**Kick-off: motor-assisted walker with a seat**

Municipal equipment centres lend walking aids to older people. Many of these users tire on hills, or can't hold a plain walker back on the way down. The centres want a four-wheeled rollator whose rear wheels are driven and braked electrically, with a seat and a bag. They will tender for it. Each walker is lent for years and cleaned and repaired between users, so wearing parts and electronics must come off with ordinary hand tools.

Needs:
- 2,000 a year. It is a mid-priced product: cost matters, but not ahead of safety.
- User up to 100 kg. The seat carries 1,000 N, one grip 500 N and a brake lever 200 N. The bag carries 5 kg.
- Assistance up to 6 km/h, on slopes of 7° along and 3° across. It brakes by itself when the user lets go.
- With a flat battery it must still roll by hand. Hand brakes must also park it while the user sits down.
- Four hours of use from a 14.4 V battery, which suits the centres' chargers and can be carried indoors.
- At most 12 kg, so that a relative can lift it into a car.
- At most 650 mm wide and 750 mm long when rolling straight ahead. Folded, at most 300 mm wide and still standing on its wheels, for narrow hallways.
- Grip height adjustable at least from 760 to 920 mm, in steps of at most 40 mm.
- Seat between 450 and 600 mm high, with support for the back.
- Used in rain: IP23.
- ISO 11199-2 applies, with its static and stability tests.

We have a machine shop, welding, painting and assembly. Regular suppliers cover sheet metal, rubber, forgings, electronics, castings, textiles, pressings, wire goods, plastics and drawn or extruded stock.

# The design

### What the hill, the hands and the sitter ask

**Hill.** Walker and bag weigh 15 kg. On 7° they pull back with 15 × 9.81 × sin 7° = 18 N. Rolling at an assumed 3% adds 4 N. That is 22 N, or 0.84 N m at each 150 mm rear wheel. On a 3° cross slope, 7.7 N acts about 0.32 m ahead of the rear axle. Countering it over the 528 mm track takes another 0.35 N m. Each wheel needs 1.2 N m at 212 rpm, before anyone leans on the grips.

**Hands.** 500 N on one grip bends the height-adjustable post.

**Sitter.** If the cloth dips 33 mm between rails 396 mm apart, it pulls them together with 1,000 × 396 / (8 × 33) = 1,500 N. This load sizes the brace.

### Choices that shape the walker

| Question | Chosen | Also weighed | Why it loses |
|---|---|---|---|
| Fold | Sideways, on two crossed bars | Fore and aft | The walker stays 570 mm wide; the hallway allows 300 |
| Drive | Small motor and one 7:1 planetary stage in each rear wheel | Direct drive | 1.6 N m needs 6.4 times the motor's torque; at the same diameter the active parts grow from 0.12 to about 0.74 kg a wheel |
| Reducer | Planetary | Worm | A self-locking worm won't roll with a flat battery |
| Frame joints | Extruded tubes bonded to castings | Welded aluminium | Welding softens the T6 temper beside each joint |
| Energy going downhill | Braking resistor | Battery alone | A full pack can't take more charge |

Each side frame has a leg rising at 30.5° from the rear axle, an upright leaning back 8°, and a cast arm that joins them and carries the caster. The frames stand 452 mm apart and close by 310 mm.

### A brace that the seat tries to twist

The seat's middle lies 40 mm behind the brace, so the pull twists each rail with 1,500 × 0.040 = 60 N m. The centre bolt keeps the rails parallel. An M10 shank sees 60,000 / 98 = 610 MPa, and class 10.9 yields at 900; an M8 would see about 1,190 MPa and yield. Fatigue from repeated sitting is still to be worked out. The bars are 20 × 2 mm steel tube, with sleeves welded in where bolts pass.

Two links keep the side frames upright, open and folded. Wide holes in their joints let the frames be squared at assembly. The rails snap into acetal clips.

Each side hem of the seat holds a 10 × 2 mm steel strip on the rail's outer shoulder. Five M4 screws from below draw it down, so the whole edge takes the pull and no screw shows from above.

### Posts that slide and carry the hands

The post is a 32 × 18 × 1.8 mm oval, which can't turn in the upright. At the top setting the grip load acts 168 mm behind the post's axis at the lock pin: 500 × 0.168 = 84 N m, about 140 MPa beside a height hole. 6061-T6 yields at about 240 MPa, so it bears a single load; repeated leaning, with the hole's notch, has yet to be calculated. At that setting, 82 mm of post is still inside the tube.

Two acetal liners in the upright's mouth and two guides on the post's foot carry the bending. The guides also meet the liners, so the post can't be pulled out. A sprung steel pin drops into one of seven holes. It bears in the rear liner, close to the post.

### Hand brakes

A moulded sleeve slides down each leg and presses a fin on the tyre. A cam in the lever pulls the wire whether the lever goes up to brake or down to park. Parked, I estimate 185 N in the wire. Less 21 N for the return spring, at a friction of 0.5, that holds 82 N a wheel.

### The drive inside the wheel

| | Needed | Given |
|---|---|---|
| Continuous torque | 1.2 N m | 0.25 × 7 × 0.92 = 1.6 N m |
| Peak torque | kerbs, hard braking | 0.7 × 7 × 0.92 = 4.5 N m |
| Motor speed | 212 × 7 = 1,484 rpm | 1,500 rpm at 12 V |

An empty pack, at 3 V a cell, gives 12 V. A motor wound for 1,500 rpm at 14.4 V would then fall to about 1,500 × 12 / 14.4 = 1,250 rpm, or 5 km/h, so the winding is a faster one. On a fuller pack the controller holds the walker to 6 km/h.

The gears have 18, 45 and 108 teeth of module 0.6. At peak, each of three planets takes 0.7 / 0.0054 / 3 = 43 N, about 22 MPa in its acetal teeth. The outer wheel bearing stands in the tyre's middle plane, so the wheel load goes straight into it. The housing's spigot enters the leg and is held by two M5 through-bolts.

### Casters

Seen from the rear axle, the sitter is at 324 mm and the front wheels at 452 mm, so each caster gets 1,000 × 324 / 452 / 2 = 358 N. With 62 mm of trail the stem bends with 22 N m. On an M12 thread's core that is about 240 MPa.

### Power, rain and leads

The pack holds 14.4 × 3 = 43 Wh, a mean of 10.8 W over four hours. A motor takes 4.1 A at 0.25 N m and 4.1 × 0.7 / 0.25 = 11.5 A at peak. Both would draw 23 A, so the controller holds them to 19 A together, within the 20 A pack and connector. When both pull their hardest, each wheel gets 4.5 × 19 / 23 = 3.7 N m. Going downhill, the walker's own weight returns at most 30 W. The 6.8 ohm resistor takes 16.7² / 6.8 = 41 W and passes its heat into the leg. Each 100 N leant on the grips returns up to 20 W more; whether 41 W is then enough, after losses, needs a sum.

The box hangs inboard of the right leg and reaches 110 mm in from the frame's plane. Folded, the left leg's flank is at 130 mm. Foam gaskets, sealed M12 sockets in the floor and a raised rim round the battery well keep rain out.

Motor leads run under the legs. The left one crosses on the brace, with a loop at each pivot for the fold. Brake cables loop forward, so the handles can rise.

### What each family is made of

| Pieces | Material | Process | What it asks of the shape |
|---|---|---|---|
| Uprights, legs, posts | 6061-T6 | Extruded, sawn, drilled | One section throughout |
| Front arms, seat brackets, drive housings, noses | A380 | Die-cast, drilled; bearing seats machined | Draft, cored spigots, ribs |
| Bars, rails | S355 tube | Coped, drilled, welded | Ears that keep some wall |
| Cradle, pivot brackets | S235 | Laser-cut, bent | Bend radii; twin holes let one bracket fit both sides |
| Link plates | DC01 | Laser-cut | Flat |
| Forks, handle shells, levers, collars, brake sleeves, rear hubs | PA6-GF30 | Moulded | Even walls; bearing seats bored |
| Planets; ring gears | Acetal; PA6 | Moulded | Planet teeth in one mould half |
| Shafts, suns | C45 | Turned; suns hobbed | Shoulders for bearings |
| Rear hub inserts | Sintered steel | Pressed, overmoulded | Notched flange |
| Box and battery case | PC-ABS V0 | Moulded | Draft, bosses |
| Front tyres; rear tyres and grips | Foam; TPE | Moulded, tyres on their hubs | Rims that hold the tyre sideways |
| Seat with its label, bag; back strap | Fabric; leather | Cut, sewn | Hems |

At 2,000 a year, moulds and dies pay best where one tool serves both sides; the arm, housing, fork and hubs do that. Motors, bearings, pack, connectors, resistor, brake wires and fasteners are bought.

### Building and repairing it

Bond and screw the tubes to the arms. Fit posts, casters, brakes and drives, then the handles. Hang the box on the right side. Weld the brace, join the sides with it and square the links. Fit seat, bag and strap, and plug in the leads last.

A rear wheel comes off by its cap and one screw. Brake wires are pinched by a screw and can be renewed. The control pod is welded against rain and is changed whole. The bonded side frame can't be taken apart.

### Check against the brief

- **Seat 1,000 N, grip 500 N, lever 200 N, bag 5 kg:** to be tested, above all the bars at their welded sleeves.
- **Slopes:** met on torque for walker and bag alone, 1.6 against 1.2 N m. With 100 N leant on the grips it is missed, at 1.2 + 0.5 = 1.7: that takes a stronger motor, or proof that this one can give more for a whole climb. Steering to be tested.
- **6 km/h:** met at 14.4 V, 1,500 × 14.4 / 12 = 1,800 against 1,484 rpm. Not shown at 12 V: a loss of 0.13 V in leads and bridge uses up the spare 16 rpm, so that loss must be calculated.
- **Brakes when let go:** only the right grip senses a hand, so letting go with the left alone does nothing. The right hand still holds the walker then, and letting go with both brakes it, as the brief asks. To be tested.
- **Rolls with a flat battery:** to be tested; the gearing should back-drive.
- **Parking:** to be tested. The braked wheels carry only 283 N of the sitter, so sitting is for level ground. Tired users will sit on hills too, so a label sewn on the seat warns them off, as is usual on rollators.
- **Four hours:** missed on a steady climb, where 22 N at 6 km/h takes 37 W and empties the pack in under 1.2 hours. The centres must say how much climbing they mean; then the pack can be sized and tested. **14.4 V, removable:** met. Whether their chargers take lithium-ion cells and this blade socket is also a question for them.
- **12 kg:** met, about 10 kg. The steel brace costs weight.
- **Width:** met, 570 mm; folded 260 mm. Standing folded, on tracks of 218 mm behind and 142 mm in front, is to be tested.
- **Length:** 643 mm over the bag, and about 676 mm over the cable loops with the handles at middle height. Lowered handles make the loops bulge further forward, so the lowest setting is to be tested.
- **Grip height:** met, 745 to 940 mm in steps of 32.5.
- **Seat height:** 540 mm empty, about 510 mm loaded; the loaded height is to be tested.
- **IP23 and ISO 11199-2:** to be tested. Leaning back is the critical stability case. With the handles at their lowest, a back strap 807 mm long would reach about 77 mm ahead of the front wheels' contact. At 698 mm it stays about 11 mm behind that contact, even drawn taut round a back 250 mm wide; how far the leather stretches is part of the test. About 3% would use up the 11 mm, and the strap would have to be shorter.
- **Repair:** met if wheels, drives and pod are changed whole; their tyres, bearings and motors don't come out with hand tools.
- **Years of lending, cleaning between users:** not shown; wear of gears and brake fins, and cleaning of leather and fabric, need tests.
- **Cost:** not costed.

Two dangers remain. An emergency button is missed; holding the power key for a second cuts the drives. A stop button near the grips must cut them at once and short the motors, so that the wheels don't run free downhill. Its place, its way into the box (all eight poles of the pod's lead are taken) and how hard shorted motors stop the walker have to be worked out. There is no electric holding brake either, and standing on a slope would rely on the hand brakes alone. So the controller holds the stopped wheels with the motors: 18 × 0.075 / 2 = about 0.7 N m each, and with the cross slope's 0.35 about 1.0 N m at one of them. Their 1.6 is for turning motors; stalled, one winding can take twice the heat, so the hold is to be tested. Each 100 N leant on the grips adds 100 × sin 7° × 0.075 / 2 = about 0.5 N m a wheel, and a flat pack holds nothing. Whoever rests there or walks away must still park the hand brakes.

The model below has no stop button yet. I won't release it before that is settled and the motor hold is tested.

design.py (build123d, millimetres) builds the pieces and their assembly, and ends with product, the parts list, where each made piece names the folder of its shop programs. Its other words: bodies: what moves as one, the first standing still; joins: how the copies of a body hold; joints: a tree, each at 0 in the pose drawn; stops: copies that meet at the end of a range; loops: pins that close a linkage; couples: gears, screws, belts and cables; followers: pushed along until they touch; rolls: how it runs on the floor; springs: their two ends; cables: drawn only; order: each copy with the way it comes from, and how far; show: about six seconds of the product at work; along: threaded on before the wire is fixed; slings: cloth or cord fast to two bodies; bends: pressed aside as the other moves; carries: the load of its use; yearly: how many are made in a year; spec: the ratings, loads, sizes and flows of such a product; drives: what moves each axis; tools: tool points with their payload. Part 1 of 5:

FILE: design.py
"""Robot assist walker: a side-folding rollator with two driven rear wheels.

x is forward, z up, the user's right side is -y, and the origin lies on the floor under the rear axle.
Pieces of the side frames are drawn in side view: X forward, Y up, Z outward on the right side.
"""
import functools
import math

from build123d import *


# ---------------------------------------------------------------- frame
WIDTH, FOLDED_WIDTH = 570, 260
FRAME_Y = 226  # middle plane of each side frame
REAR_D, FRONT_D = 150, 194
LEG_ANGLE, LEG_REACH = 30.5, 435  # from the rear axle to the lower joint
LEAN = 8  # of the upright
UPPER_JOINT = 199  # along the upright, from the lower joint
STEM_X, TRAIL, ARM_Z = 514, 62, 258
TUBE_D, TUBE_W, TUBE_NOSE, TUBE_WALL = 50, 24, 8, 1.8
BOND = 0.15  # glue gap
LEG_START, LEG_SHOULDER, SPIGOT = 60, 30, 62  # the leg's lower end; its seat short of the joint; the spigot in it
LEG_SCREWS = (48, 76)  # from the joint, on the inboard side
LEG_BOLTS = (76, 157)  # from the axle
LANES = [(-19, -9), (-5, 5), (9, 19)]  # the spigots are cored in these; the ribs between them take sideways bending
SOCKET_FLOOR, SOCKET_TOP, UPRIGHT_TOP, SOCKET_BLEND = -8, 44, 311, 16
SOCKET_GAP = 0.25  # round the upright, in arm and collar: room for the extrusion's tolerance and for glue
JOINT_D, JOINT_HALF, COVER_D, COVER_FACE = 79, 15, 80, 26
ARM_W, ARM_ROOT, ARM_TIP, ARM_WALL = 24, 62, 40, 3
COVER_SCREWS = [(-8.5, -27), (8.5, -27)]
CRADLE_SCREWS, RIVET_HOLE, RIVET_HEAD = (190, 290), 7, (10, 1)  # rivet nuts along the right leg
SADDLE_S, SADDLE_W, SADDLE_T = (180, 300), 38, 4  # between leg and cradle
LEG_CLIPS, BAR_CLIPS, CLIP_HOLE, CLIP_AXIS = (215, 290), (60, 160), 4.8, 3.5  # for the motor leads, along leg and bar
CLAMP_SCREWS = [(a, t) for a in (-30.5, 30.5) for t in (-13, 13)]
PIPS, PIP_D = (-9, 9), 7  # pegs that key the seat bracket to the upright
DRAFT, CAST_DRAFT, SHUT_OFF = 1, 2, 3.5  # the last for edges of openings where the mould's halves meet

# ---------------------------------------------------------------- fold, seat and bag
BRACE_X, BAR_D, BAR_WALL, BAR_GAP = 364, 20, 2, 24
LINK_GAP, SLEEVE_PROUD = 4, 1  # the bolts' sleeves reach into the gap between the bars, up to the room for the links, and stand a little proud outside
CENTRE_D, CENTRE_L, CENTRE_THREAD = 10, 100, 32  # the centre bolt keeps the rails parallel against the seat's pull; the bars turn on its plain shank
CENTRE_SPACER = (20, 10.5, LINK_GAP)  # outside, bore and length; one between the bars, and one that keeps the nut clear of the thread's end
PIVOT_Y, PIVOT_Z, BARREL_D, BARREL_L = 186, 290, 22, 68
RAIL_Y, RAIL_Z, RAIL_D, RAIL_WALL, RAIL_X = 198, 532, 22, 1.5, (227, 538)
BRACKET_T, BRACKET_TOP, BRACKET_FALL, BRACKET_NOSE = 3, 328, 6, 11  # its cheeks fall toward the pivot, and reach so far beyond it
BRACKET_Z, BRACKET_BOLT_X, BRACKET_BOLT_PITCH, BRACKET_SCREW_X = 310, 371, 22, 342  # two bolts before the brace's middle and a screw behind it
LINK_Y, LINK_ARM, LINK_T, LINK_W = 199, 89, 3, 18  # the link's pin on the frame; its pin on the bar, from the crossing
LINK_JOINT, LINK_JOINT_HOLE = (58, 90), 6.5  # the bolts between a link's two plates, from its pin on the frame; wide holes let the frame be set upright
HORN_X, HORN_W, HORN_T, CLIP_FOOT = {-1: (321, 387), 1: (321, 342)}, 12, 6, 4  # on the left both stand behind the front bar
CLOTH, SEAT_X, SEAT_SAG, SEAT_HEM = 1, (230, 418), 5, 14
STRIP_W, STRIP_T, STRIP_LEAN = 10, 2, 50  # a flat strip in each hem lies on its rail's outer shoulder, so far round from the top
SEAT_SCREWS, SEAT_HOLE = (242, 272, 302, 364, 406), 5  # they pass up through the rail, between plugs, clips and bars, and the hem's lower layer
BAG_X, BAG_FLOOR, BAG_TOP, BAG_CORNER, BAG_LOOP_X, BAG_HEM = (404, 540), 276, 510, 60, (421, 528), 8
BAG_BULGE, POCKET_BAND, BINDING = 25, 28, 7
PULL_W, PULL_T, PULL_X = 25, 1.5, (298, 404)
LABEL_X, LABEL_HALF, LABEL_T = (240, 272), 35, 0.4  # on the seat, behind the pull strap

# ---------------------------------------------------------------- casters
FORK_ANGLE, FORK_HALF, FORK_GAP, BLADE_HALF, FORK_WALL = 28.5, 35, 26, 19.5, 4.5
AXLE_RECESS_D, AXLE_RECESS = 16, 2.5
CROWN_D, CROWN_FOOT, CROWN_STEP, ARCH_TOP = 44, 122, 143, 132  # heights over the axle; the arch along the blade
FRONT_W, FRONT_RIM, RIM_HALF, HUB_HALF, TREAD_SCALES, SIDEWALL_RING = 36, 84, 15, 18, 26, 88
SPOKE_PHASE = (172, 181)

# ---------------------------------------------------------------- handles
POST_D, POST_W, POST_NOSE, POST_WALL = 32, 18, 7, 1.8
HEIGHT_STEP, STEPS_EACH_WAY, HEIGHT_HOLE = 32.5, 3, 6.3  # 745 to 940
HEIGHT_OVERRUN = 1.5  # the post's stops lie so far beyond its end holes, so that the lock pin drops in there too
GUIDE_L, LINER_LIP, SHOE_SPLIT, SHOE_CORE = 23, 2.5, 2, 7  # two guides at the post's foot and two liners in the upright's mouth carry the post
SLIDE_PLAY, SEAT_PLAY, COLLAR_PLAY = 0.2, 0.1, 0.9  # of guides and liners where they slide and where they sit; the collar stays clear of the post
LOCK_TUBE_HOLE, LOCK_COLLAR_HOLE = 6.5, 7  # wider than the liner's hole, which bears the lock pin
HANDLE_T, HANDLE_TILT = 503.5, 2  # the front strap bolt along the upright; the grip rises to the rear
COLLAR_FOOT, COLLAR_TOP, COLLAR_HALF, COLLAR_REAR, TONGUE_SCREW = 288, 334, 16.5, -49, 275
CATCH_PIVOT, CATCH_SWING, LOCK_T, LOCK_DOWEL, CATCH_SPRING_T = (-40, 317), 13.5, 296, -37, 324.5
SHELL_HALF, SHELL_WALL, SHELL_REAR, SHELL_TOP, SHELL_FOOT, SHELL_FRONT, SHELL_SOCKET = 16, 2.8, -78, 42, -50, 23.5, -58
STRAP_BOLTS, GRIP_BOLTS, POST_BOLT_T = [(-36, 0), (0, 0)], [(-65, 26), (-17, 26)], -49
TOUCH_SCREW, CONTACT_D, CONTACT_SEAT, GRIP_PEG_D = -34, 3, 46.5, 7  # the pod's spring contact on a screw in the grip tube; pegs that keep the wet bolts off the tube
GRIP_V, GRIP_D, GRIP_END, GRIP_TUBE_D, GRIP_DENTS = 26, 33, -201, 22, (-149, -127, -105)
LEVER_PIVOT, LEVER_HALF, LEVER_WALL, LEVER_UP, LEVER_DOWN = (-67, -22), 8.5, 5.8, 25.5, 35
LOOP = [(-106, -15.5, 13), (-199, -49, 14), (-201, -69, 18), (-165, -96, 18), (-76, -65, 15), (-64, -42, 9)]
NECK = [(-70, -63, 12), (-57, -47, 4), (-63, -33), (-63, -20), (-72, -20), (-78, -24, 6), (-90, -25.5, 8)]  # from the loop's lower bar round to its upper corner
NECK_POCKET = [(-92.5, -28.4, 0.6), (-77, -27.7), (-73.5, -24.5, 1), (-70.5, -28.7), (-66.4, -28.7, 1), (-66.4, -35), (-60.8, -46, 2), (-73.5, -61, 4), (-85, -64.9, 0.6), (-76.5, -60.3, 4), (-66.5, -42, 7)]
WIRE_ANGLE, SHEATH_SEAT, SHEATH_HOLE = -9, 52.5, 5.5  # the wire runs straight from the pivot, and its sheath through the post to a seat behind it
CABLE_PIN_D, ROLLER_D, CAM_HALF, CAM_RIM = 4, 8, 3.8, 4.5
YOKE_W, YOKE_T, YOKE_GAP, YOKE_L, YOKE_HOLE, NIPPLE_D = 9, 2, 8.4, 20, 2, 4  # its length from the cable pin
# The cable pin's radius at each angle. The ramps stand at 33 to 50 degrees, so the wire brings the lever back; past a blunt crest of R6 it parks in a seat 1.4 deep
CAM_REST, CABLE_PULL = 27.5, 8.8
CAM = [(CAM_REST - CABLE_PULL, 26), (23, 12.5, 40), (CAM_REST, 0), (19.8, -21.5, 10), (22.1, -35), (21.5, -36.5)]
STRAP_T, STRAP_START, STRAP_STRAIGHT, STRAP_KINK = 4, 253, 62, 60  # so flat that it stays behind the front wheels' contact with the handles at their lowest
STRAP_EDGES = [(-2, 781, 809), (14, 778, 810), (52, 777, 812), (99, 781, 820), (167, 788, 836), (240, 790, 846), (320, 790, 846)]  # along the strap, lower, upper
POD_HALF, POD_FRONT, POD_DECK, POD_REAR_H, POD_SLOPE, POD_WALL = 20, 3, 45, 7, 16, 2
POD_BOARD, POD_KEYS, POD_LAMPS, POD_SCREWS = (46, 28), [(-7, -6), (-7, 6)], [(5, -6), (5, 0), (5, 6)], [(-18, 0), (18, 0)]
POD_SHEET, POD_WINDOW = (-18, 12, -16, 16), (-14.5, 1, -12.5, 12.5)  # the key sheet, and the opening under its keys
LEAD_D, GROMMET_D, GROMMET_L, GROMMET_LIP, GROMMET_SQUEEZE = 4, 7, 11, 1.3, 0.2

# ---------------------------------------------------------------- drives and brakes; heights run outward from the frame's plane
SLEEVE_START, SHOE_GAP, WIRE_W, ADJUSTER_L = 103, 1, 17.5, 31  # the adjuster sets the gap to the tyre
SLEEVE_PLAY = 0.3  # all round the painted leg, at the brake sleeve's narrow end
FIN_FLANK, FIN_CROWN, FIN_WALL = [(25.8, 6), (13.1, 26), (8.7, 46)], 34, 3  # its hollow flank, across and outward; the radius across its back
FIN_BACK = [(75, 42), (85, 40.5), (103, 34), (120, 27), (136, 20), (152, 14)]  # along the leg, outward
TONGUES = [(30, -18), (24, 6)]  # half width and reach of the inboard side's round ends, which keep the sleeve from cocking
ANCHOR_S, PINCH_D, SPRING_GUIDE = (55, LEG_START), 6, (4, 2.4, 36)  # the wire's lug, the screw nipple behind it, and the tube in the spring: outside, bore, length
SHOE_SHARE = 0.5  # of the cable's pull; the rest stretches wire and sheath
DRIVE_D, DRIVE_MOUTH, DRIVE_FACE, LUG_R, LUG_ANGLES, DRIVE_SPIGOT = 88, -19, -22, 49, (60, 180, 300), 168
MOTOR_D, MOTOR_STACK, MOTOR_ENDS, MOTOR_GAP_D, MOTOR_BORE, MOTOR_SEAT = 50, 8, 4, 35, 26, -4  # frameless motor 50 x 8
MODULE, SUN, PLANET, RING, PLANETS, BACKLASH = 0.6, 18, 45, 108, 3, 0.08
GEAR_FLOOR, GEAR_W, RING_D, GEAR_MOUTH, CARRIER_T, PLANET_PIN = 6.5, 8, 72, 18, 4, 5
PILOT_D, PILOT_L, PILOT_PLAY, WAVE_H = 82, 2.8, 0.04, 0.9  # the cover's pilot and the rotor's wave washer
ROTOR_BEARINGS, WHEEL_BEARINGS, NOSE_SCREW_R, NOSE_ANGLES = (-19, 0.5), (21.5, 35), 39.5, (30, 150, 210, 330)
RING_PLAY = 0.3  # end play of the ring gear, which its keys hold, so that the nose seats on the housing alone
RING_KEYS, GASKET_T, GASKET_GAP, SHAFT_FLATS, SHIELD_R, SHIELD_W = (0, 120, 240), 1, 0.6, 9, 61.5, 21.4
FLATS_PLAY = 0.1  # the wheel's shaft is milled this much under size, for the sintered insert's scatter
LUG_HOLE, LUG_RIM = 3, 1.4  # drilled for tapping screws of 3.5, whose heads sink into rims
WHEEL_W, REAR_W, REAR_RIM, HUB_FACE, CAP_D, CAP_DIMPLE = 38, 32, 66.5, 50.5, 118, 10
HUB_INSERT_D, HUB_INSERT_TOP, HUB_FLANGE_D, HUB_FLANGE, HUB_KEYS = 16, 51.5, 34, (45.5, 48), 6  # steel, moulded into the hub
HUB_RIBS, HUB_RIB = 8, 2.1
HOOK_R, HOOK_PITCH = 40, 18  # the cap's four hooks
PAD = [(-38, 3), (-47.5, 3), (-74, -35, 6), (-68, -47, 5), (-17, -44.5), (-17, -30)]  # from the axle
PAD_TEETH, PAD_PITCH = 8, 5.5

# ---------------------------------------------------------------- battery box
BOX_AT, BOX_L, BOX_W, BOX_CORNER, BOX_WALL = (207, -167), 136, 80, 8, 2.2
BOX_FLOOR, BOX_SEAM, BOX_DECK, BOX_TOP, LID_X, LID_CORNER = 250, 328, 368, 386, -19, 4
BOX_SCREWS, BOX_SCREW_Z, SHELF_SCREWS = (-32, 27), 319, [(-52, -18), (-52, 8)]
CRADLE_T, CRADLE_X, CRADLE_TOP, CRADLE_FRONT = 2, (135, 277), 310, 50
FRONT_SCREW_Y, FRONT_SCREW_Z = -11, (259, 301)  # through the cradle's front flange into a rib of the tub
WELL_X, WELL_W, WELL_FLOOR, BATTERY_W, BATTERY_H, PACK_W, PACK_H = 24, 45.2, 294, 44, 82, 38, 68
CONTACT_SCREWS, PLUG_EARS, SOCKET_EARS = [(0, -15.5), (0, 15.5)], (-10, -12), (5.2, 6.6)  # the blade connector's halves are screwed on
HINGE_Y, HINGE_KNUCKLES, LID_SWING = 44, (2, 46), 110
INSERT_HOLE, INSERT_L = 4, 3  # brass inserts for the box screws
DAM, KEY_CORNER, MAGNET_AT, MAGNET_D, MAGNET_T = 4, 10, (57, -27), 6, 3  # rim round the well, the battery's keyed corner, the lid's catch
MAIN_BOARD, MAIN_AT, MAIN_SCREWS, BOARD_T = (106, 66), (-9, 0, 262), [(x, y) for x in (-48, 48) for y in (-28, 28)], 1.6
PACK_FOOT, SOCKET_H = 10, 7.6  # over the case's bottom
KEY_BOARD, KEY_X, KEY_SCREWS = (34, 62), -43, [(0, -26), (0, 26)]
BOX_SHEET, BOX_WINDOW = (-19, 19, -26, 26), (-14.5, 14.5, -22, 4.5)  # the key sheet, and the opening under its keys
KEYS, KEY_LAMPS = [(x, y) for x in (-7, 7) for y in (-15, -3)], [(x, y) for x in (-7, 7) for y in (9, 16)]
MAIN_PLUGS = {"battery": (-28, 26), "keys": (-49.5, 0), "pod": (49.5, 0), "speaker": (-27, -28), "right motor": (41.5, -16.5), "left motor": (41.5, 16.5), "resistor": (41.5, 0)}
KEY_PLUG, POD_PLUG, POD_ELECTRODE = (0, 19), (11, -2), (-1, 0)  # under the small boards
SPEAKER_AT, SPEAKER_D, SPEAKER_H = (-8, 0), 36, 5.5
PORTS, PORT_D, PORT_FLATS = {"right motor": (55, -22), "pod": (55, 0), "left motor": (55, 22), "resistor": (28, 0)}, 12, 15  # sockets in the floor
RESISTOR_S, RESISTOR_L, RESISTOR_W, RESISTOR_FEET = 240, 50, 16, [(-19.85, 10.7), (19.85, -10.7)]  # the braking resistor, along the leg

PRESS, FIT, STOCK = 0.05, 0.01, 0.45  # bearing seats are bored this much under size, in plastics and in metal; what is left for boring
COVE = 1.2  # inside corners between the walls of mouldings
LEAD_IN = 0.5  # at the mouth of each seat
FOIL, KEY_H, WASHER_T = 0.125, 6, 0.5  # the key sheets and the switches under them; the small nylon washers
KEY_DEPTH = KEY_H + 0.3  # of the key boards: the sheet lies close over each switch, and a key takes about 3 N
LOCK_DOWEL_HOLE, PLANET_PIN_HOLE, LID_PIN_HOLE = 2.97, 4.97, 2.97  # for pressed dowels

# Bearings: bore, outside, width and the inner ring's outside (ISO 15)
BEARINGS = {"608": (8, 22, 7, 12.5), "6001": (12, 28, 8, 17.1), "6901": (12, 24, 6, 15.8), "688": (8, 16, 5, 10.6)}
# Thread: button head, cap head, pan head (diameter, height), and nut (across flats, plain, with nylon ring)
BUTTON = {4: (7.6, 2.2), 5: (9.5, 2.75), 6: (10.5, 3.3), 8: (14, 4.4), 10: (17.5, 5.5)}
CAP = {3: (5.5, 3), 4: (7, 4), 5: (8.5, 5), 12: (18, 12)}
PAN = {2.2: (4.2, 1.8), 2.9: (5.5, 2.4), 3: (5.6, 2.4), 3.5: (6.6, 2.9), 4: (8, 3.1), 4.2: (8, 3.5)}
NUT = {4: (7, 3.2, 5), 5: (8, 4.7, 6.2), 6: (10, 5.2, 7), 8: (13, 6.8, 9.2), 10: (16, 8.4, 11.4), 12: (18, 10.8, 0)}


# ================================================================ sketches and features
def sin(angle):
    return math.sin(math.radians(angle))


def cos(angle):
    return math.cos(math.radians(angle))


def tan(angle):
    return math.tan(math.radians(angle))


def polar(radius, angle, about=(0, 0)):
    return (about[0] + radius * cos(angle), about[1] + radius * sin(angle))


def turn(point, angle):
    return (point[0] * cos(angle) - point[1] * sin(angle), point[0] * sin(angle) + point[1] * cos(angle))


def outline(*corners):
    """A face through corners (x, y) or (x, y, radius), with its normal along +Z."""
    spots, runs = [Vector(*c[:2]) for c in corners], []
    for k, corner in enumerate(corners):
        here = spots[k]
        back, on = (spots[k - 1] - here).normalized(), (spots[(k + 1) % len(spots)] - here).normalized()
        radius, half = (*corner, 0)[2], math.acos(max(-1, min(1, back.dot(on)))) / 2
        if radius:
            reach, middle = radius / math.tan(half), here + (back + on).normalized() * (radius / math.sin(half) - radius)
            runs.append((here + back * reach, middle, here + on * reach))
        else:
            runs.append((here,))
    edges = []
    for run, following in zip(runs, runs[1:] + runs[:1]):
        if len(run) == 3:
            edges.append(Edge.make_three_point_arc(*run))
        if (following[0] - run[-1]).length > 1e-5:
            edges.append(Edge.make_line(run[-1], following[0]))
    face = Face(Wire(edges))
    return face if face.normal_at().Z > 0 else outline(*corners[::-1])


def rect(x0, x1, y0, y1, radius=0):
    return outline((x0, y0, radius), (x1, y0, radius), (x1, y1, radius), (x0, y1, radius))


def disc(d, at=(0, 0)):
    return Face(Wire.make_circle(d / 2, Plane(origin=(*at, 0))))


def slot(a, b, w):
    way = math.degrees(math.atan2(b[1] - a[1], b[0] - a[0]))
    return outline(*[(*polar(w / math.sqrt(2), way + side, end), w / 2) for end, side in ((a, 135), (a, 225), (b, -45), (b, 45))])


def oval(depth, width, nose, grow=0):
    """A four-arc oval, its depth along X."""
    a, b, r = depth / 2 + grow, width / 2 + grow, nose + grow
    flank = ((a - r) ** 2 + b * b - r * r) / (2 * (b - r))
    x, y = polar(r, math.degrees(math.atan2(flank - b, a - r)), (a - r, 0))
    arcs = [((x, -y), (a, 0), (x, y)), ((x, y), (0, b), (-x, y)), ((-x, y), (-a, 0), (-x, -y)), ((-x, -y), (0, -b), (x, -y))]
    return Face(Wire([Edge.make_three_point_arc(*arc) for arc in arcs]))


def tube_oval(grow=0):
    return oval(TUBE_D, TUBE_W, TUBE_NOSE, grow)


def post_oval(grow=0):
    return oval(POST_D, POST_W, POST_NOSE, grow)


ALONG_X = Plane(origin=(0, 0, 0), x_dir=(0, 1, 0), z_dir=(1, 0, 0))  # sketch x is Y, sketch y is Z
ALONG_Y = Plane(origin=(0, 0, 0), x_dir=(1, 0, 0), z_dir=(0, 1, 0))  # sketch x is X, sketch y is -Z
CUT, KEEP = Mode.SUBTRACT, Mode.INTERSECT


def prism(sketch, start, end, draft=0, on=Plane.XY):
    """The sketch, drawn out from start to end along the plane's normal; draft narrows it toward the end."""
    height, face = abs(end - start), sketch if isinstance(sketch, Face) else sketch.faces()[0]
    if end < start:
        face = face.mirror(Plane.XZ)
    if face.normal_at().Z < 0:
        face = -face
    solid = Solid.extrude_taper(face, (0, 0, height), draft) if draft else Solid.extrude(face, (0, 0, height))
    return solid.moved(on.location * Pos(0, 0, start) * Rot(180 * (end < start), 0, 0))


def rod(d, start, end, at=(0, 0), draft=0, on=Plane.XY):
    height = abs(end - start)
    solid = Solid.make_cone(d / 2, d / 2 - height * tan(draft), height) if draft else Solid.make_cylinder(d / 2, height)
    return solid.moved(on.location * Pos(*at, start) * Rot(180 * (end < start), 0, 0))


def spun(*corners, at=(0, 0), on=Plane.XY):
    """Corners (radius, height) or (radius, height, corner radius), revolved about the plane's normal."""
    return Solid.revolve(outline(*corners).moved(Rot(90, 0, 0)), 360, Axis.Z).moved(on.location * Pos(*at))


def pad(sketch, start, end, draft=0, on=Plane.XY, mode=Mode.ADD):
    add(prism(sketch, start, end, draft, on), mode=mode)


def pocket(sketch, mouth, floor, draft=0, on=Plane.XY):
    pad(sketch, mouth, floor, draft, on, CUT)


def boss(d, root, tip, places=((0, 0),), draft=0, on=Plane.XY):
    add([rod(d, root, tip, at, draft, on) for at in places])


def bore(d, mouth, floor, places=((0, 0),), draft=0, on=Plane.XY):
    add([rod(d, mouth, floor, at, draft, on) for at in places], mode=CUT)


def lead_in(d, mouth, floor, places=((0, 0),), on=Plane.XY):
    bore(d + 2 * LEAD_IN, mouth, mouth + math.copysign(2 * LEAD_IN, floor - mouth), places, 45, on)


def seat_bore(d, mouth, floor, machined, places=((0, 0),), on=Plane.XY):
    """A bored seat, or the drafted hole that is cast or moulded for it; its lead-in comes from the tool."""
    bore(d if machined else d - STOCK, mouth, floor, places, 0 if machined else 0.8, on)
    lead_in(d, mouth, floor, places, on)


def both_ways(sketch, half, draft):
    """Drawn out to both sides of a parting on z = 0."""
    return prism(sketch, 0, half, draft).fuse(prism(sketch, 0, -half, draft))


def turned_plane(plane, angle, origin=(0, 0)):
    return Plane(Pos(*origin) * Rot(0, 0, angle) * plane.location)


def inset(sketch, by):
    return Face(sketch.outer_wire().offset_2d(-by)) if isinstance(sketch, Face) else inset(sketch.faces()[0], by)


def rounded(solid, radius, end=-1):
    """The solid with the edges of its top (or, with end=0, its bottom) rounded."""
    return solid.fillet(radius, solid.faces().sort_by(Axis.Z)[end].outer_wire().edges())


def walk(start, heading, moves):
    """Follows a strip's middle line: each move is a length, or (angle, radius) with left turns positive.
    Gives place, heading and length so far before each move and at the end."""
    marks, run = [(start, heading, 0)], 0
    for move in moves:
        if isinstance(move, tuple):
            side = math.copysign(90, move[0])
            start = polar(move[1], heading + move[0] - side, polar(move[1], heading + side, start))
            heading, run = heading + move[0], run + abs(math.radians(move[0])) * move[1]
        else:
            start, run = polar(move, heading, start), run + move
        marks.append((start, heading, run))
    return marks


def station(path, run):
    """Place and heading so far along a strip."""
    marks = walk(*path)
    k = sum(run > mark[2] for mark in marks[1:-1])
    move, share = path[2][k], (run - marks[k][2]) / (marks[k + 1][2] - marks[k][2])
    return walk(*marks[k][:2], [(move[0] * share, move[1]) if isinstance(move, tuple) else move * share])[1][:2]


def band(start, heading, moves, thick):
    """The section of a bent strip."""
    marks, edges = walk(start, heading, moves), []
    beside = lambda mark, side: polar(thick / 2, mark[1] + side, mark[0])
    for side in (90, -90):
        for a, b, move in zip(marks, marks[1:], moves):
            if isinstance(move, tuple):
                edges.append(Edge.make_three_point_arc(beside(a, side), beside(walk(a[0], a[1], [(move[0] / 2, move[1])])[1], side), beside(b, side)))
            else:
                edges.append(Edge.make_line(beside(a, side), beside(b, side)))
    edges += [Edge.make_line(beside(mark, 90), beside(mark, -90)) for mark in (marks[0], marks[-1])]
    return Face(Wire.combine(edges)[0])


def gear_outline(teeth, thicker, addendum=1, dedendum=1.25):
    """Involute teeth of 20 degrees, one of them on +X."""
    pitch = MODULE * teeth / 2
    base, tip, root = pitch * cos(20), pitch + addendum * MODULE, pitch - dedendum * MODULE
    roll = lambda r: math.degrees(math.tan(math.acos(base / r)) - math.acos(base / r))
    half = lambda r: 90 / teeth + math.degrees(thicker / 2 / pitch) + roll(pitch) - roll(max(r, base))
    edges, foot = [], max(base, root)
    for k in range(teeth):
        at = lambda r, side: polar(r, 360 * k / teeth + side * half(r))
        for side in (-1, 1):
            edges.append(Edge.make_three_point_arc(at(foot, side), at((foot + tip) / 2, side), at(tip, side)))
            if foot > root:
                edges.append(Edge.make_line(at(root, side), at(foot, side)))
        edges += [Edge.make_line(at(tip, -1), at(tip, 1)), Edge.make_line(at(root, 1), polar(root, 360 * (k + 1) / teeth - half(root)))]
    return Face(Wire.combine(edges)[0])


def hexagon(flats):
    return outline(*[polar(flats / 2 / cos(30), a) for a in range(0, 360, 60)])


# ================================================================ side frames
JOINT = polar(LEG_REACH, LEG_ANGLE, (0, REAR_D / 2))
UPPER = polar(UPPER_JOINT, 90 + LEAN, JOINT)
UP_THE_TUBE = turned_plane(ALONG_Y, LEAN)
DOWN_THE_LEG = turned_plane(ALONG_X, 180 + LEG_ANGLE)
BRACKET_BOLTS = [(BRACKET_BOLT_X - JOINT[0], BRACKET_Z - JOINT[1] + k * BRACKET_BOLT_PITCH / 2) for k in (-1, 1)]
BRACKET_SCREW = (BRACKET_SCREW_X - JOINT[0], BRACKET_Z - JOINT[1])
TUBE_END = UPRIGHT_TOP - LINER_LIP  # the liners' lips lie between it and the collar
ARM_STEM, ARM_FOOT = STEM_X - JOINT[0], ARM_Z - JOINT[1]
ARM_NOSE = ARM_STEM - 2  # the middle of its round end
ON_STEM = turned_plane(ALONG_Y, 0, (ARM_STEM, ARM_FOOT))
STEM_CORE = turned_plane(ALONG_Y, LEAN, (ARM_STEM, ARM_FOOT))  # the die's slides draw along the upright


def arm_section(x, foot, height, width):
    return rect_top(foot, height, width).moved(ALONG_X.location * Pos(0, 0, x))


def rect_top(foot, height, width, splay=0):
    """An arch that stands on sketch x = foot."""
    return outline((foot, -width / 2 - splay), (foot + height, -width / 2, width / 2 - 0.3), (foot + height, width / 2, width / 2 - 0.3), (foot, width / 2 + splay))


def spigot(start, end):
    """A plug for the frame's oval tube, with a lead-in."""
    tip = both_ways(outline((start - 5, -30), (end - 9, -30), (end, -21), (end, 21), (end - 9, 30), (start - 5, 30)), 15, 5)
    return prism(tube_oval(-TUBE_WALL - BOND), start, end - 0.15, on=ALONG_X) & tip


def arm_hollow(grow=0):
    """The room in the arm; its core draws out in line with the upright."""
    ends = [(26, ARM_ROOT + 2.5, LEAN), (ARM_STEM - 6.5 + grow, ARM_TIP - 2.5, LEAN + 1)]
    section = lambda x, high, lean: rect_top(0, high + grow, ARM_W - 2 * ARM_WALL - 2.5 + 2 * grow, 1.2).moved(ALONG_X.location * Pos(ARM_FOOT - 1, 0, x) * Rot(0, lean, 0))
    joint = disc(JOINT_D + 0.6 - 2 * grow) + outline((0, 0), (JOINT_D / 2 + 0.25 - grow, -1), (JOINT_D / 2 + 1.5 - grow, 60), (0, 60)).moved(Rot(0, 0, LEAN))
    return Solid.make_loft([section(*end).outer_wire() for end in ends]) - prism(joint, -20, 20) - rod(17.6 - 2 * grow, -5, 50, draft=-0.7, on=STEM_CORE)


def socket_blend():
    """Rounds the corner between the upright's socket and the arm's back."""
    half = TUBE_NOSE + 2.4
    centre = turn((TUBE_D / 2 + 2.7 + SOCKET_BLEND, SOCKET_TOP - 7.5), LEAN)
    return Solid.revolve(disc(2 * half, (SOCKET_BLEND + half, 0)).moved(Rot(90, 0, 0)), 70, Axis.Z).moved(Pos(*centre) * Rot(0, 0, 180 + LEAN))


def make_front_arm(machined=True):
    """The lower joint with the arm that carries the caster; one casting serves both sides."""
    web, root = 1.75, 24
    shoulder = lambda at: rect(at, 60, -50, 50).moved(Rot(0, 0, 180 + LEG_ANGLE))
    with BuildPart() as arm:
        add(both_ways(disc(JOINT_D) - shoulder(LEG_SHOULDER - 0.6), JOINT_HALF, CAST_DRAFT))
        add(Solid.make_loft([arm_section(root, ARM_FOOT + 5, ARM_ROOT, ARM_W + 1).outer_wire(), arm_section(ARM_NOSE, ARM_FOOT + 0.5, ARM_TIP - 1.5, ARM_W - 1).outer_wire()]))
        add(spun((0, ARM_FOOT), (ARM_W / 2, ARM_FOOT), (ARM_W / 2, ARM_FOOT + ARM_TIP, 8), (0, ARM_FOOT + ARM_TIP), at=(ARM_NOSE, 0), on=ALONG_Y))
        add(socket_blend())
        for side in (1, -1):
            pocket(disc(JOINT_D - 7) - shoulder(LEG_SHOULDER - 4.8), side * JOINT_HALF, side * web, 3)
            for aside, end in ((-7, (-6, 4)), (17, (-3, -8))):  # ribs from the spigot to the upright's socket
                pad(slot(turn((LEG_SHOULDER - 4, aside), 180 + LEG_ANGLE), end, 4), 0, side * (JOINT_HALF - 1), 2)
        add(prism(tube_oval(2.9), SOCKET_FLOOR - 5, SOCKET_TOP, on=UP_THE_TUBE) & both_ways(rect(-40, 40, SOCKET_FLOOR - 3.3, 60).moved(Rot(0, 0, LEAN)), 20, CAST_DRAFT))
        # Spigot for the leg, cored from both sides between its screw bosses
        pad(tube_oval(-0.2), LEG_SHOULDER - 3, LEG_SHOULDER, on=DOWN_THE_LEG)
        add(spigot(LEG_SHOULDER, LEG_SHOULDER + SPIGOT).moved(Rot(0, 0, 180 + LEG_ANGLE)))
        for lane, wall in zip(LANES, (1.6, 4.3, 1.6)):
            starts, ends = [LEG_SHOULDER + 0.5, *[s + wall for s in LEG_SCREWS]], [*[s - wall for s in LEG_SCREWS], LEG_SHOULDER + SPIGOT + 3]
            for start, end in zip(starts, ends):
                for side in (1, -1):
                    pocket(rect(start, end, *lane, 2).moved(Rot(0, 0, 180 + LEG_ANGLE)), side * 11, side * web, 3)
        for side in (1, -1):
            boss(13, side * 11, side * JOINT_HALF, BRACKET_BOLTS, 3)
        add(both_ways(disc(11.4, BRACKET_SCREW), JOINT_HALF, CAST_DRAFT))
        pocket(tube_oval(SOCKET_GAP), SOCKET_FLOOR, SOCKET_TOP, -0.55, UP_THE_TUBE)
        # The arm is hollow from below
        add(arm_hollow(), mode=CUT)
        add(rod(9.7, -1, 34.5, draft=0.55, on=STEM_CORE) & rod(10, -1, 36, on=ON_STEM), mode=CUT)  # the core stays within the tap drill, so the stem's thread is whole
        bore(3.4, web, -web, [turn(at, LEAN) for at in COVER_SCREWS])
        screws = [polar(s, 180 + LEG_ANGLE) for s in LEG_SCREWS]
        if machined:
            add(spun((0, ARM_FOOT), (6, ARM_FOOT), (6, ARM_FOOT + 27), (5.1, ARM_FOOT + 27), (5.1, ARM_FOOT + 32), (0, ARM_FOOT + 35), at=(ARM_STEM, 0), on=ALONG_Y), mode=CUT)
            bore(5, 12, -12, screws)
            bore(5.5, JOINT_HALF, -JOINT_HALF, BRACKET_BOLTS)
            bore(5, JOINT_HALF, -JOINT_HALF, [BRACKET_SCREW])
        else:
            for side in (1, -1):
                bore(3.9, side * 11, 0, screws, 2)
                bore(4, side * JOINT_HALF, 0, [BRACKET_SCREW], 1)
    return arm.part


def make_upright():
    with BuildPart() as tube:
        pad(tube_oval(), SOCKET_FLOOR, TUBE_END, on=ALONG_Y)
        pocket(tube_oval(-TUBE_WALL), SOCKET_FLOOR, TUBE_END, on=ALONG_Y)
        bore(5.5, 15, -15, [turn(at, -LEAN) for at in BRACKET_BOLTS])
        bore(PIP_D + 0.1, 15, -15, [(0, UPPER_JOINT + t) for t in PIPS])
        bore(LOCK_TUBE_HOLE, -30, -15, [(LOCK_T, 0)], on=ALONG_X)
        bore(2.8, -30, -15, [(TONGUE_SCREW, 0)], on=ALONG_X)
    return tube.part


def make_leg(side):
    """Its screw holes face inboard; the right leg also carries the cradle."""
    with BuildPart() as tube:
        pad(tube_oval(), LEG_START, LEG_REACH - LEG_SHOULDER, on=ALONG_X)
        pocket(tube_oval(-TUBE_WALL), LEG_START, LEG_REACH - LEG_SHOULDER, on=ALONG_X)
        bore(5.5, -30, 30, [(s, 0) for s in LEG_BOLTS], on=ALONG_Y)
        bore(5.5, -15, 0, [(LEG_REACH - s, 0) for s in LEG_SCREWS])
        bore(CLIP_HOLE, side * 30, side * 15, [(s, 0) for s in LEG_CLIPS], on=ALONG_Y)
        if side < 0:
            bore(RIVET_HOLE, -15, 0, [(s, 0) for s in CRADLE_SCREWS])
    return tube.part


def make_right_leg():
    return make_leg(-1)


def make_left_leg():
    return make_leg(1)


def make_lower_cover():
    with BuildPart() as cover:
        add(rounded(rod(COVER_D, JOINT_HALF, COVER_FACE, draft=1.5), 3.5))
        add(rounded(rod(COVER_D - 5, JOINT_HALF, COVER_FACE - 2.5, draft=1.5), 1.5), mode=CUT)
        boss(6.2, COVER_FACE - 2.4, 1.75, COVER_SCREWS, 0.5)
        bore(2.5, 1.75, COVER_FACE - 3, COVER_SCREWS, 0.6)
    return cover.part


CLAMP_MOUTH, CLAMP_BOSS, CLAMP_PLATE = -14, 2.6, -17.3


def clamp_throat():
    return [prism(tube_oval(), -50, 50, on=ALONG_Y), prism(rect(-TUBE_D / 2 - 0.9, TUBE_D / 2 + 0.9, -50, 50), CLAMP_MOUTH, 0, 3)]


def make_upper_cover():
    """The round cover is also the outer half of the clamp that holds the seat bracket."""
    inside = COVER_FACE - 3
    with BuildPart() as cover:
        add(rounded(rod(COVER_D, CLAMP_MOUTH, COVER_FACE, draft=1), 4))
        add(rounded(rod(COVER_D - 5.4, CLAMP_MOUTH, inside, draft=1), 1.5), mode=CUT)
        for a, t in CLAMP_SCREWS:
            pad(slot((a, t), (a * 1.03, t * 1.03), 8.6), inside + 0.1, CLAMP_BOSS, 0.7)
        for t in (-13, 13):  # ribs that bear on the upright
            flank = [(2.8, inside + 0.1, 0), (2.8, inside, 0), (1.2, inside, COVE), (0.95, CLAMP_BOSS + 1, 0)]
            pad(outline(*[(t + y, *rest) for y, *rest in flank], *[(t - y, *rest) for y, *rest in flank[::-1]]), -30, 30, on=ALONG_X)
        add(clamp_throat(), mode=CUT)
        bore(3.6, CLAMP_BOSS, inside - 0.5, CLAMP_SCREWS, 0.6)
    return cover.part


# ================================================================ fold
BAR_L = math.hypot(PIVOT_Y + RAIL_Y, RAIL_Z - PIVOT_Z)
BAR_ANGLE = math.degrees(math.atan2(RAIL_Z - PIVOT_Z, PIVOT_Y + RAIL_Y))
CROSSING = BAR_L * PIVOT_Y / (PIVOT_Y + RAIL_Y)
CROSS_Z = PIVOT_Z + CROSSING * sin(BAR_ANGLE)
FOLD = math.degrees(math.acos((PIVOT_Y - (WIDTH - FOLDED_WIDTH) / 2) / CROSSING)) - BAR_ANGLE
# The links' pins lie so that the side frames stand upright both open and folded
PIN_OPEN, PIN_FOLDED = [((CROSSING - LINK_ARM) * cos(a) + LINK_Y - PIVOT_Y, (CROSSING + LINK_ARM) * sin(a)) for a in (BAR_ANGLE, BAR_ANGLE + FOLD)]
LINK_RISE = (math.hypot(*PIN_FOLDED) ** 2 - math.hypot(*PIN_OPEN) ** 2) / 2 / (PIN_FOLDED[1] - PIN_OPEN[1])
LINK_L = math.hypot(PIN_OPEN[0], PIN_OPEN[1] - LINK_RISE)
LINK_ANGLE = math.degrees(math.atan2(PIN_OPEN[1] - LINK_RISE, PIN_OPEN[0]))
LINK_LUG = (PIVOT_Z + LINK_RISE - UPPER[1], LINK_Y - FRAME_Y)
LUG_FACE, LEDGE = BRACE_X - LINK_T - LINK_GAP / 2 - UPPER[0], RAIL_Z - RAIL_D / 2 - CLIP_FOOT - UPPER[1]
HORNS = {side: [x - UPPER[0] for x in places] for side, places in HORN_X.items()}
BUSH_L, BUSH_FLANGE, HAT_L = 10, 1, 3.8  # flanged plain bush 8 x 10 x 10; the link's sleeve


def seat_bracket(horns, machined):
    face, rail, ledge, (rear, front) = CLAMP_PLATE + 3, RAIL_Y - FRAME_Y, LEDGE + 0.08, HORNS[-1]
    plate = (disc(JOINT_D) & rect(-50, 50, -50, LEDGE - 8)) + outline((rear - 7, 0), (front - 4, 0), (front + 7, 12, 4), (front + 7, ledge), (rear - 7, ledge))
    screws = [turn(at, LEAN) for at in CLAMP_SCREWS]
    with BuildPart() as bracket:
        pad(plate, CLAMP_PLATE, face)
        boss(8.1, face, CLAMP_BOSS - 0.6, screws, 1.2)
        for t in (-24, 18):  # saddle for the upright
            pad(rect(-22, 22, t - 2, t + 2).moved(Rot(0, 0, LEAN)), face, -5, CAST_DRAFT)
        pad(tube_oval(), -50, 50, on=UP_THE_TUBE, mode=CUT)
        boss(PIP_D + 0.1, face, TUBE_WALL - TUBE_W / 2 - 0.4, [turn((0, t), LEAN) for t in PIPS], DRAFT)
        for x in horns:
            add(prism(rect(x - HORN_W / 2 - 0.5, x + HORN_W / 2 + 0.5, LEDGE - HORN_T - 0.5, LEDGE + 3, 1), CLAMP_PLATE, rail - 8, CAST_DRAFT) - prism(rect(-60, 60, ledge, 60), CLAMP_PLATE, -60, -0.6))
        lug = outline((LINK_LUG[0] - 8, CLAMP_PLATE), (LINK_LUG[0] - 7, LINK_LUG[1] - 7, 6), (LINK_LUG[0] + 7, LINK_LUG[1] - 7, 6), (LINK_LUG[0] + 8, CLAMP_PLATE))
        add(prism(lug, LUG_FACE - 9, LUG_FACE + 1, on=ALONG_X) & prism(outline((LUG_FACE - 8.5, CLAMP_PLATE), (LUG_FACE - 7.7, -40), (LUG_FACE - 0.16, -40), (LUG_FACE + 0.08, CLAMP_PLATE)), -50, 50, on=SIDE_VIEW))
        if machined:
            bore(4.6, CLAMP_PLATE, CLAMP_BOSS, screws)
            bore(6, LUG_FACE + 1, LUG_FACE - 10, [LINK_LUG], on=ALONG_X)
            bore(3, ledge, LEDGE - 8, [(x, -rail) for x in horns], on=ALONG_Y)
    return bracket.part


def make_right_seat_bracket(machined=True):
    return seat_bracket(HORNS[-1], machined)


def make_left_seat_bracket(machined=True):
    return mirror(seat_bracket(HORNS[1], machined), Plane.XY)


CLIP_LIPS, CLIP_GRIP = (175, 372), 0.18  # the rail lifts inboard, past its inner lip; it is moulded this much tighter


def make_seat_clip():
    """Seen along the rail; +X is outward."""
    foot, radius = -RAIL_D / 2 - CLIP_FOOT, RAIL_D / 2 - CLIP_GRIP + 0.75
    with BuildPart() as clip:
        pad(band(polar(radius, CLIP_LIPS[0], (0, -CLIP_GRIP)), CLIP_LIPS[0] + 90, [(CLIP_LIPS[1] - CLIP_LIPS[0], radius)], 1.5), -HORN_W / 2, HORN_W / 2)
        pad(rect(-5, 5, foot, -9) - disc(RAIL_D + 1), -HORN_W / 2, HORN_W / 2)
        add(spun((0, foot), (1.7, foot), (1.7, foot + 2.1), (3.4, foot + 3.8), (3.4, -9), (0, -9), on=ALONG_Y), mode=CUT)
    return clip.part


BRACKET_HALF = BARREL_L / 2 + BUSH_FLANGE + 0.2
BRACKET_REACH = FRAME_Y - PIVOT_Y
BRACKET_LEG = BRACKET_REACH + BRACKET_NOSE - JOINT_HALF - 2 * BRACKET_T
BRACKET_PATH = ((-BRACKET_HALF - BRACKET_T / 2, BRACKET_REACH + BRACKET_NOSE), -90, [BRACKET_LEG, (90, 1.5 * BRACKET_T), 2 * BRACKET_HALF - 2 * BRACKET_T, (90, 1.5 * BRACKET_T), BRACKET_LEG])
BRACKET_CHEEK = [(JOINT_HALF + 9, BRACKET_TOP - PIVOT_Z, 0), (BRACKET_REACH + BRACKET_NOSE, BRACKET_TOP - BRACKET_FALL - PIVOT_Z, 4), (BRACKET_REACH + BRACKET_NOSE, -BRACKET_NOSE, 8)]
# Each hole has a twin, so that one bracket serves both sides
BRACKET_HOLES = [(way * (x + JOINT[0] - BRACE_X), z + JOINT[1] - PIVOT_Z) for way in (1, -1) for x, z in (BRACKET_SCREW, *BRACKET_BOLTS)]


def make_pivot_bracket():
    """X along the frame from the brace's middle, Y inboard, Z up from the pivot."""
    top = BRACKET_TOP - PIVOT_Z
    with BuildPart() as bracket:
        pad(band(*BRACKET_PATH, BRACKET_T), -BRACKET_NOSE, top)
        pad(outline((0, top), *BRACKET_CHEEK, (0, -BRACKET_NOSE)), -50, 50, on=ALONG_X, mode=KEEP)
        bore(8.2, -50, 50, [(BRACKET_REACH, 0)], on=ALONG_X)
        bore(5.5, 0, 30, [(x, -z) for x, z in BRACKET_HOLES], on=ALONG_Y)
    return bracket.part


BAR_SLEEVES = {CROSSING: (15, CENTRE_D + 0.2), CROSSING + LINK_ARM: (10, 6.2)}  # outside and bore; welded in where bolts pass
BAR_HOLES = dict(zip(BAR_SLEEVES, (15.25, 10.1)))  # drilled for them
BAR_EARS = 7  # the copes' ears end so far from the axes of barrel and rail, where they still have a wall
SLEEVE_OUT, SLEEVE_IN = BAR_D / 2 + SLEEVE_PROUD, (LINK_GAP - BAR_GAP - BAR_D) / 2  # their ends, from the bar's axis

def make_cross_bar():
    """Its ends are coped to barrel and rail; the lead's clips sit in its underside."""
    with BuildPart() as bar:
        boss(BAR_D, BAR_EARS, BAR_L - BAR_EARS, on=ALONG_X)
        bore(BAR_D - 2 * BAR_WALL, 0, BAR_L, on=ALONG_X)
        bore(BARREL_D, BAR_D, -BAR_D)
        bore(RAIL_D, BAR_D, -BAR_D, [(BAR_L, 0)])
        for along, d in BAR_HOLES.items():
            bore(d, BAR_D, -BAR_D, [(along, 0)])
        bore(CLIP_HOLE, -BAR_D, 0, [(along, 0) for along in BAR_CLIPS], on=ALONG_Y)
    return bar.part


def tube_piece(outside, inside, length, edge=0):
    with BuildPart() as piece:
        boss(outside, 0, length)
        if edge:
            chamfer(piece.edges().filter_by(GeomType.CIRCLE), edge)
        bore(inside, 0, length)
    return piece.part


def make_pivot_barrel():
    return tube_piece(BARREL_D, 10, BARREL_L)


def make_centre_sleeve():
    return tube_piece(*BAR_SLEEVES[CROSSING], SLEEVE_OUT - SLEEVE_IN)


def make_bar_sleeve():
    return tube_piece(*BAR_SLEEVES[CROSSING + LINK_ARM], SLEEVE_OUT - SLEEVE_IN)


def make_seat_rail():
    """Z points to the seat's strip."""
    with BuildPart() as rail:
        boss(RAIL_D, *RAIL_X, on=ALONG_X)
        bore(RAIL_D - 2 * RAIL_WALL, *RAIL_X, on=ALONG_X)
        bore(4.2, -RAIL_D, RAIL_D, [(x, 0) for x in SEAT_SCREWS])
    return rail.part


def link_plate(start, end, pin, hole):
    """X runs along the link from its pin on the frame."""
    with BuildPart() as plate:
        pad(slot((start, 0), (end, 0), LINK_W), 0, LINK_T)
        bore(9.2, 0, LINK_T, [(pin, 0)])
        bore(hole, 0, LINK_T, [(along, 0) for along in LINK_JOINT])
    return plate.part


def make_guide_link():
    return link_plate(LINK_JOINT[0], LINK_L, LINK_L, LINK_JOINT_HOLE)


def make_link_arm():
    return link_plate(0, LINK_JOINT[1], 0, 5.2)


HAT = [(0, 8.4), (0.3, 9), (HAT_L, 9), (HAT_L, 14), (HAT_L + 1, 14)]  # along, diameter


def shaft(profile, hole=0):
    with BuildPart() as piece:
        add(spun((hole / 2, profile[0][0]), *[(d / 2, z) for z, d in profile], (hole / 2, profile[-1][0])))
    return piece.part


def make_link_sleeve():
    return shaft(HAT, 6.2)


# ================================================================ seat, bag and back strap
WRAP_R, SEAT_TURN = RAIL_D / 2 + CLOTH / 2, 2
HEM_OUT, HEM_R = CLOTH + 0.3, 3
STRIP_BED, STRIP_R, STRIP_FLAT = RAIL_D / 2 + CLOTH, (STRIP_T + CLOTH) / 2, STRIP_W - STRIP_T
STRIP_EDGE = turn((STRIP_FLAT / 2, STRIP_BED + STRIP_T / 2), STRIP_LEAN)  # the middle of its upper edge, inboard and up from the rail's axis
SEAT_SPAN = RAIL_Y - STRIP_EDGE[0] - STRIP_R * sin(SEAT_TURN)
SEAT_CURVE = (SEAT_SAG - STRIP_R * (1 - cos(SEAT_TURN)) - SEAT_SPAN * tan(SEAT_TURN)) / (1 - cos(SEAT_TURN) - sin(SEAT_TURN) * tan(SEAT_TURN))
SEAT_HALF = [SEAT_HEM, (STRIP_LEAN + SEAT_TURN, WRAP_R), STRIP_FLAT / 2, (-180, STRIP_R), STRIP_FLAT, (-STRIP_LEAN - SEAT_TURN, STRIP_R), (SEAT_SPAN - SEAT_CURVE * sin(SEAT_TURN)) / cos(SEAT_TURN)]
SEAT_EDGE = polar(SEAT_HEM, -SEAT_TURN, polar(WRAP_R, 90 - SEAT_TURN, (-RAIL_Y, RAIL_Z)))
SEAT_PATH = (SEAT_EDGE, 180 - SEAT_TURN, [*SEAT_HALF, (2 * SEAT_TURN, SEAT_CURVE), *SEAT_HALF[::-1]])
SEAT_Z, STRIP_X = RAIL_Z + STRIP_EDGE[1] + STRIP_R + CLOTH / 2 - SEAT_SAG, (SEAT_X[0] + 2, SEAT_X[1] - 2)
STITCH_IN, STITCH_W, STITCH_DEPTH = 5, 1, 0.15


def on_rail(s, x=0):
    """On the rail of the bar that is hinged on side s; Z points to the seat's strip."""
    return Pos(x, -s * RAIL_Y, RAIL_Z) * Rot(s * STRIP_LEAN, 0, 0)


def make_seat():
    """It lies taut over both rails; each edge is a closed hem round a strip, which takes the pull along its whole length."""
    hem, above = -SEAT_EDGE[0], RAIL_Z + RAIL_D
    with BuildPart() as seat:
        pad(band(*SEAT_PATH, CLOTH), *SEAT_X, on=ALONG_X)
        core = prism(band(*SEAT_PATH, CLOTH - 2 * STITCH_DEPTH), 0, 600, on=ALONG_X)
        edges = [prism(rect(x, x + STITCH_W, 2 - hem, hem - 2), RAIL_Z, above) for x in (SEAT_X[0] + STITCH_IN, SEAT_X[1] - STITCH_IN - STITCH_W)]
        rows = [prism(rect(0, 600, side * (hem + y), side * (hem + y + STITCH_W)), SEAT_EDGE[1] + HEM_OUT + y * tan(SEAT_TURN), above) for side in (1, -1) for y in (3, 3 + STITCH_IN)]
        add([seam - core for seam in (*edges, *rows)], mode=CUT)
        for s in (1, -1):
            bore(SEAT_HOLE, 0, STRIP_BED + STRIP_T / 4, [(x, 0) for x in SEAT_SCREWS], on=Plane(on_rail(s)))
    return seat.part


def make_seat_strip():
    """Bright-drawn flat bar with round edges, tapped M4; its grade lets the short threads take the screws' full torque."""
    with BuildPart() as strip:
        pad(rect(-STRIP_W / 2, STRIP_W / 2, -STRIP_T / 2, STRIP_T / 2, STRIP_T / 2 - 0.05), *STRIP_X, on=ALONG_X)
        bore(4, -STRIP_T, STRIP_T, [(x, 0) for x in SEAT_SCREWS])
    return strip.part


PULL_TURN, PULL_FOOT = 22, 18
PULL_SPAN = (PULL_X[1] - PULL_X[0]) / 2 - PULL_FOOT
PULL_PATH = ((PULL_X[0], SEAT_Z + PULL_T / 2 + 0.02), 0, [PULL_FOOT, (PULL_TURN, 8), (-2 * PULL_TURN, PULL_SPAN / sin(PULL_TURN) - 8), (PULL_TURN, 8), PULL_FOOT])
SIDE_VIEW = Plane.XZ  # sketch x is forward, sketch y is up


def make_pull_strap():
    with BuildPart() as strap:
        pad(band(*PULL_PATH, PULL_T), -PULL_W / 2, PULL_W / 2, on=SIDE_VIEW)
    return strap.part


def make_seat_label():
    """Sewn on the seat, whose curve it follows; it warns against sitting on a slope."""
    radius = SEAT_CURVE - (CLOTH + LABEL_T) / 2
    half = math.degrees(LABEL_HALF / radius)
    start = (-radius * sin(half), SEAT_Z + LABEL_T / 2 + 0.02 + radius * (1 - cos(half)))
    with BuildPart() as label:
        pad(band(start, -half, [(2 * half, radius)], LABEL_T), *LABEL_X, on=ALONG_X)
    return label.part


BAG_Y = RAIL_Y - WRAP_R
BAG_SIDE = RAIL_Z - BAG_FLOOR - BAG_CORNER
HEM_ANGLE = math.degrees(math.acos((WRAP_R - HEM_OUT - HEM_R) / (WRAP_R + HEM_R)))  # where the hem leaves the rail, below the level
BAG_HALF = [BAG_HEM, (180 - HEM_ANGLE, HEM_R), (HEM_ANGLE - 360, WRAP_R), BAG_SIDE, (90, BAG_CORNER)]
BAG_PATH = ((-BAG_Y - HEM_OUT, RAIL_Z - (WRAP_R + HEM_R) * sin(HEM_ANGLE) - BAG_HEM), 90, [*BAG_HALF, 2 * (BAG_Y - BAG_CORNER), *BAG_HALF[::-1]])
BAG_R = (BAG_Y ** 2 + BAG_BULGE ** 2) / 2 / BAG_BULGE  # of its front, in plan
BAG_CENTRE = (BAG_X[1] + BAG_BULGE - BAG_R, 0)


def make_bag_body():
    """Sides and floor in one strip, with a closed sleeve round each rail."""
    with BuildPart() as bag:
        pad(band(*BAG_PATH, CLOTH), BAG_X[0], BAG_X[1] + BAG_BULGE + 2, on=ALONG_X)
        add(rod(2 * BAG_R, 0, 600, BAG_CENTRE), mode=KEEP)
        for x0, x1 in ((0, BAG_LOOP_X[0]), (BAG_LOOP_X[1], 700)):
            pocket(rect(x0, x1, BAG_TOP, 600), -250, 250, on=SIDE_VIEW)
        for side in (1, -1):  # the seam under each sleeve
            pocket(rect(0, 700, BAG_TOP - STITCH_IN - STITCH_W, BAG_TOP - STITCH_IN), side * (BAG_Y + CLOTH / 2 - STITCH_DEPTH), side * 250, on=SIDE_VIEW)
    return bag.part


def bag_panel(margin, top=BAG_TOP):
    """Corners of an end panel: across, up, radius."""
    half, floor, corner = BAG_Y + margin, BAG_FLOOR - margin, BAG_CORNER + margin
    return [(-half, top, 0), (-half, floor, corner), (half, floor, corner), (half, top, 0)]


POCKET_HALF = BAG_Y + 3 - BINDING
BAG_FRONTS = {"front": (0, bag_panel(3)), "pocket": (1, bag_panel(3 - BINDING)),
              "band": (2, [(-POCKET_HALF, BAG_TOP, 0), (-POCKET_HALF, BAG_TOP - POCKET_BAND, 0), (POCKET_HALF, BAG_TOP - POCKET_BAND, 0), (POCKET_HALF, BAG_TOP, 0)])}


def front_path(layer, half):
    radius = BAG_R + (layer + 0.5) * CLOTH
    angle = math.degrees(math.asin(half / radius))
    return polar(radius, -angle, BAG_CENTRE), 90 - angle, [(2 * angle, radius)]


def bag_front(layer, corners, seams=()):
    with BuildPart() as panel:
        pad(band(*front_path(layer, corners[-1][0] + 1), CLOTH), 200, 600)
        pad(outline(*corners), 400, 700, on=ALONG_X, mode=KEEP)
        for z in seams:
            pocket(band(*front_path(layer + 0.5, corners[-1][0] + 2), 2 * STITCH_DEPTH), z, z + STITCH_W)
    return panel.part


def make_bag_front():
    return bag_front(*BAG_FRONTS["front"])


def make_mesh_pocket():
    return bag_front(*BAG_FRONTS["pocket"])


def make_pocket_band():
    return bag_front(*BAG_FRONTS["band"], [BAG_TOP - POCKET_BAND + 2])


def make_bag_back():
    with BuildPart() as panel:
        pad(outline(*bag_panel(3)), BAG_X[0] - CLOTH, BAG_X[0], on=ALONG_X)
    return panel.part


HANDLE = polar(HANDLE_T, 90 + LEAN, JOINT)
STRAP_Y = FRAME_Y + SHELL_HALF + STRAP_T / 2
STRAP_R = (STRAP_Y - 60 * (1 - cos(STRAP_KINK))) / cos(STRAP_KINK)
STRAP_PATH = ((STRAP_START, -STRAP_Y), 0, [STRAP_STRAIGHT, (STRAP_KINK, 60), (180 - 2 * STRAP_KINK, STRAP_R), (STRAP_KINK, 60), STRAP_STRAIGHT])
STRAP_HOLES = [tuple(a + b for a, b in zip(HANDLE, turn(at, -HANDLE_TILT))) for at in STRAP_BOLTS]


def strap_zone(low, high):
    """The room along the strap between two heights, each an edge (1 lower, 2 upper) and a shift from it."""
    length = walk(*STRAP_PATH)[-1][2]
    rows = [*STRAP_EDGES, (length / 2, *STRAP_EDGES[-1][1:]), *[(length - run, *edges) for run, *edges in STRAP_EDGES[::-1]]]
    places = [station(STRAP_PATH, row[0]) for row in rows]
    return Solid.make_loft([rect(-12, 12, row[low[0]] + low[1], row[high[0]] + high[1]).moved(turned_plane(ALONG_X, way, at).location).outer_wire() for row, (at, way) in zip(rows, places)])
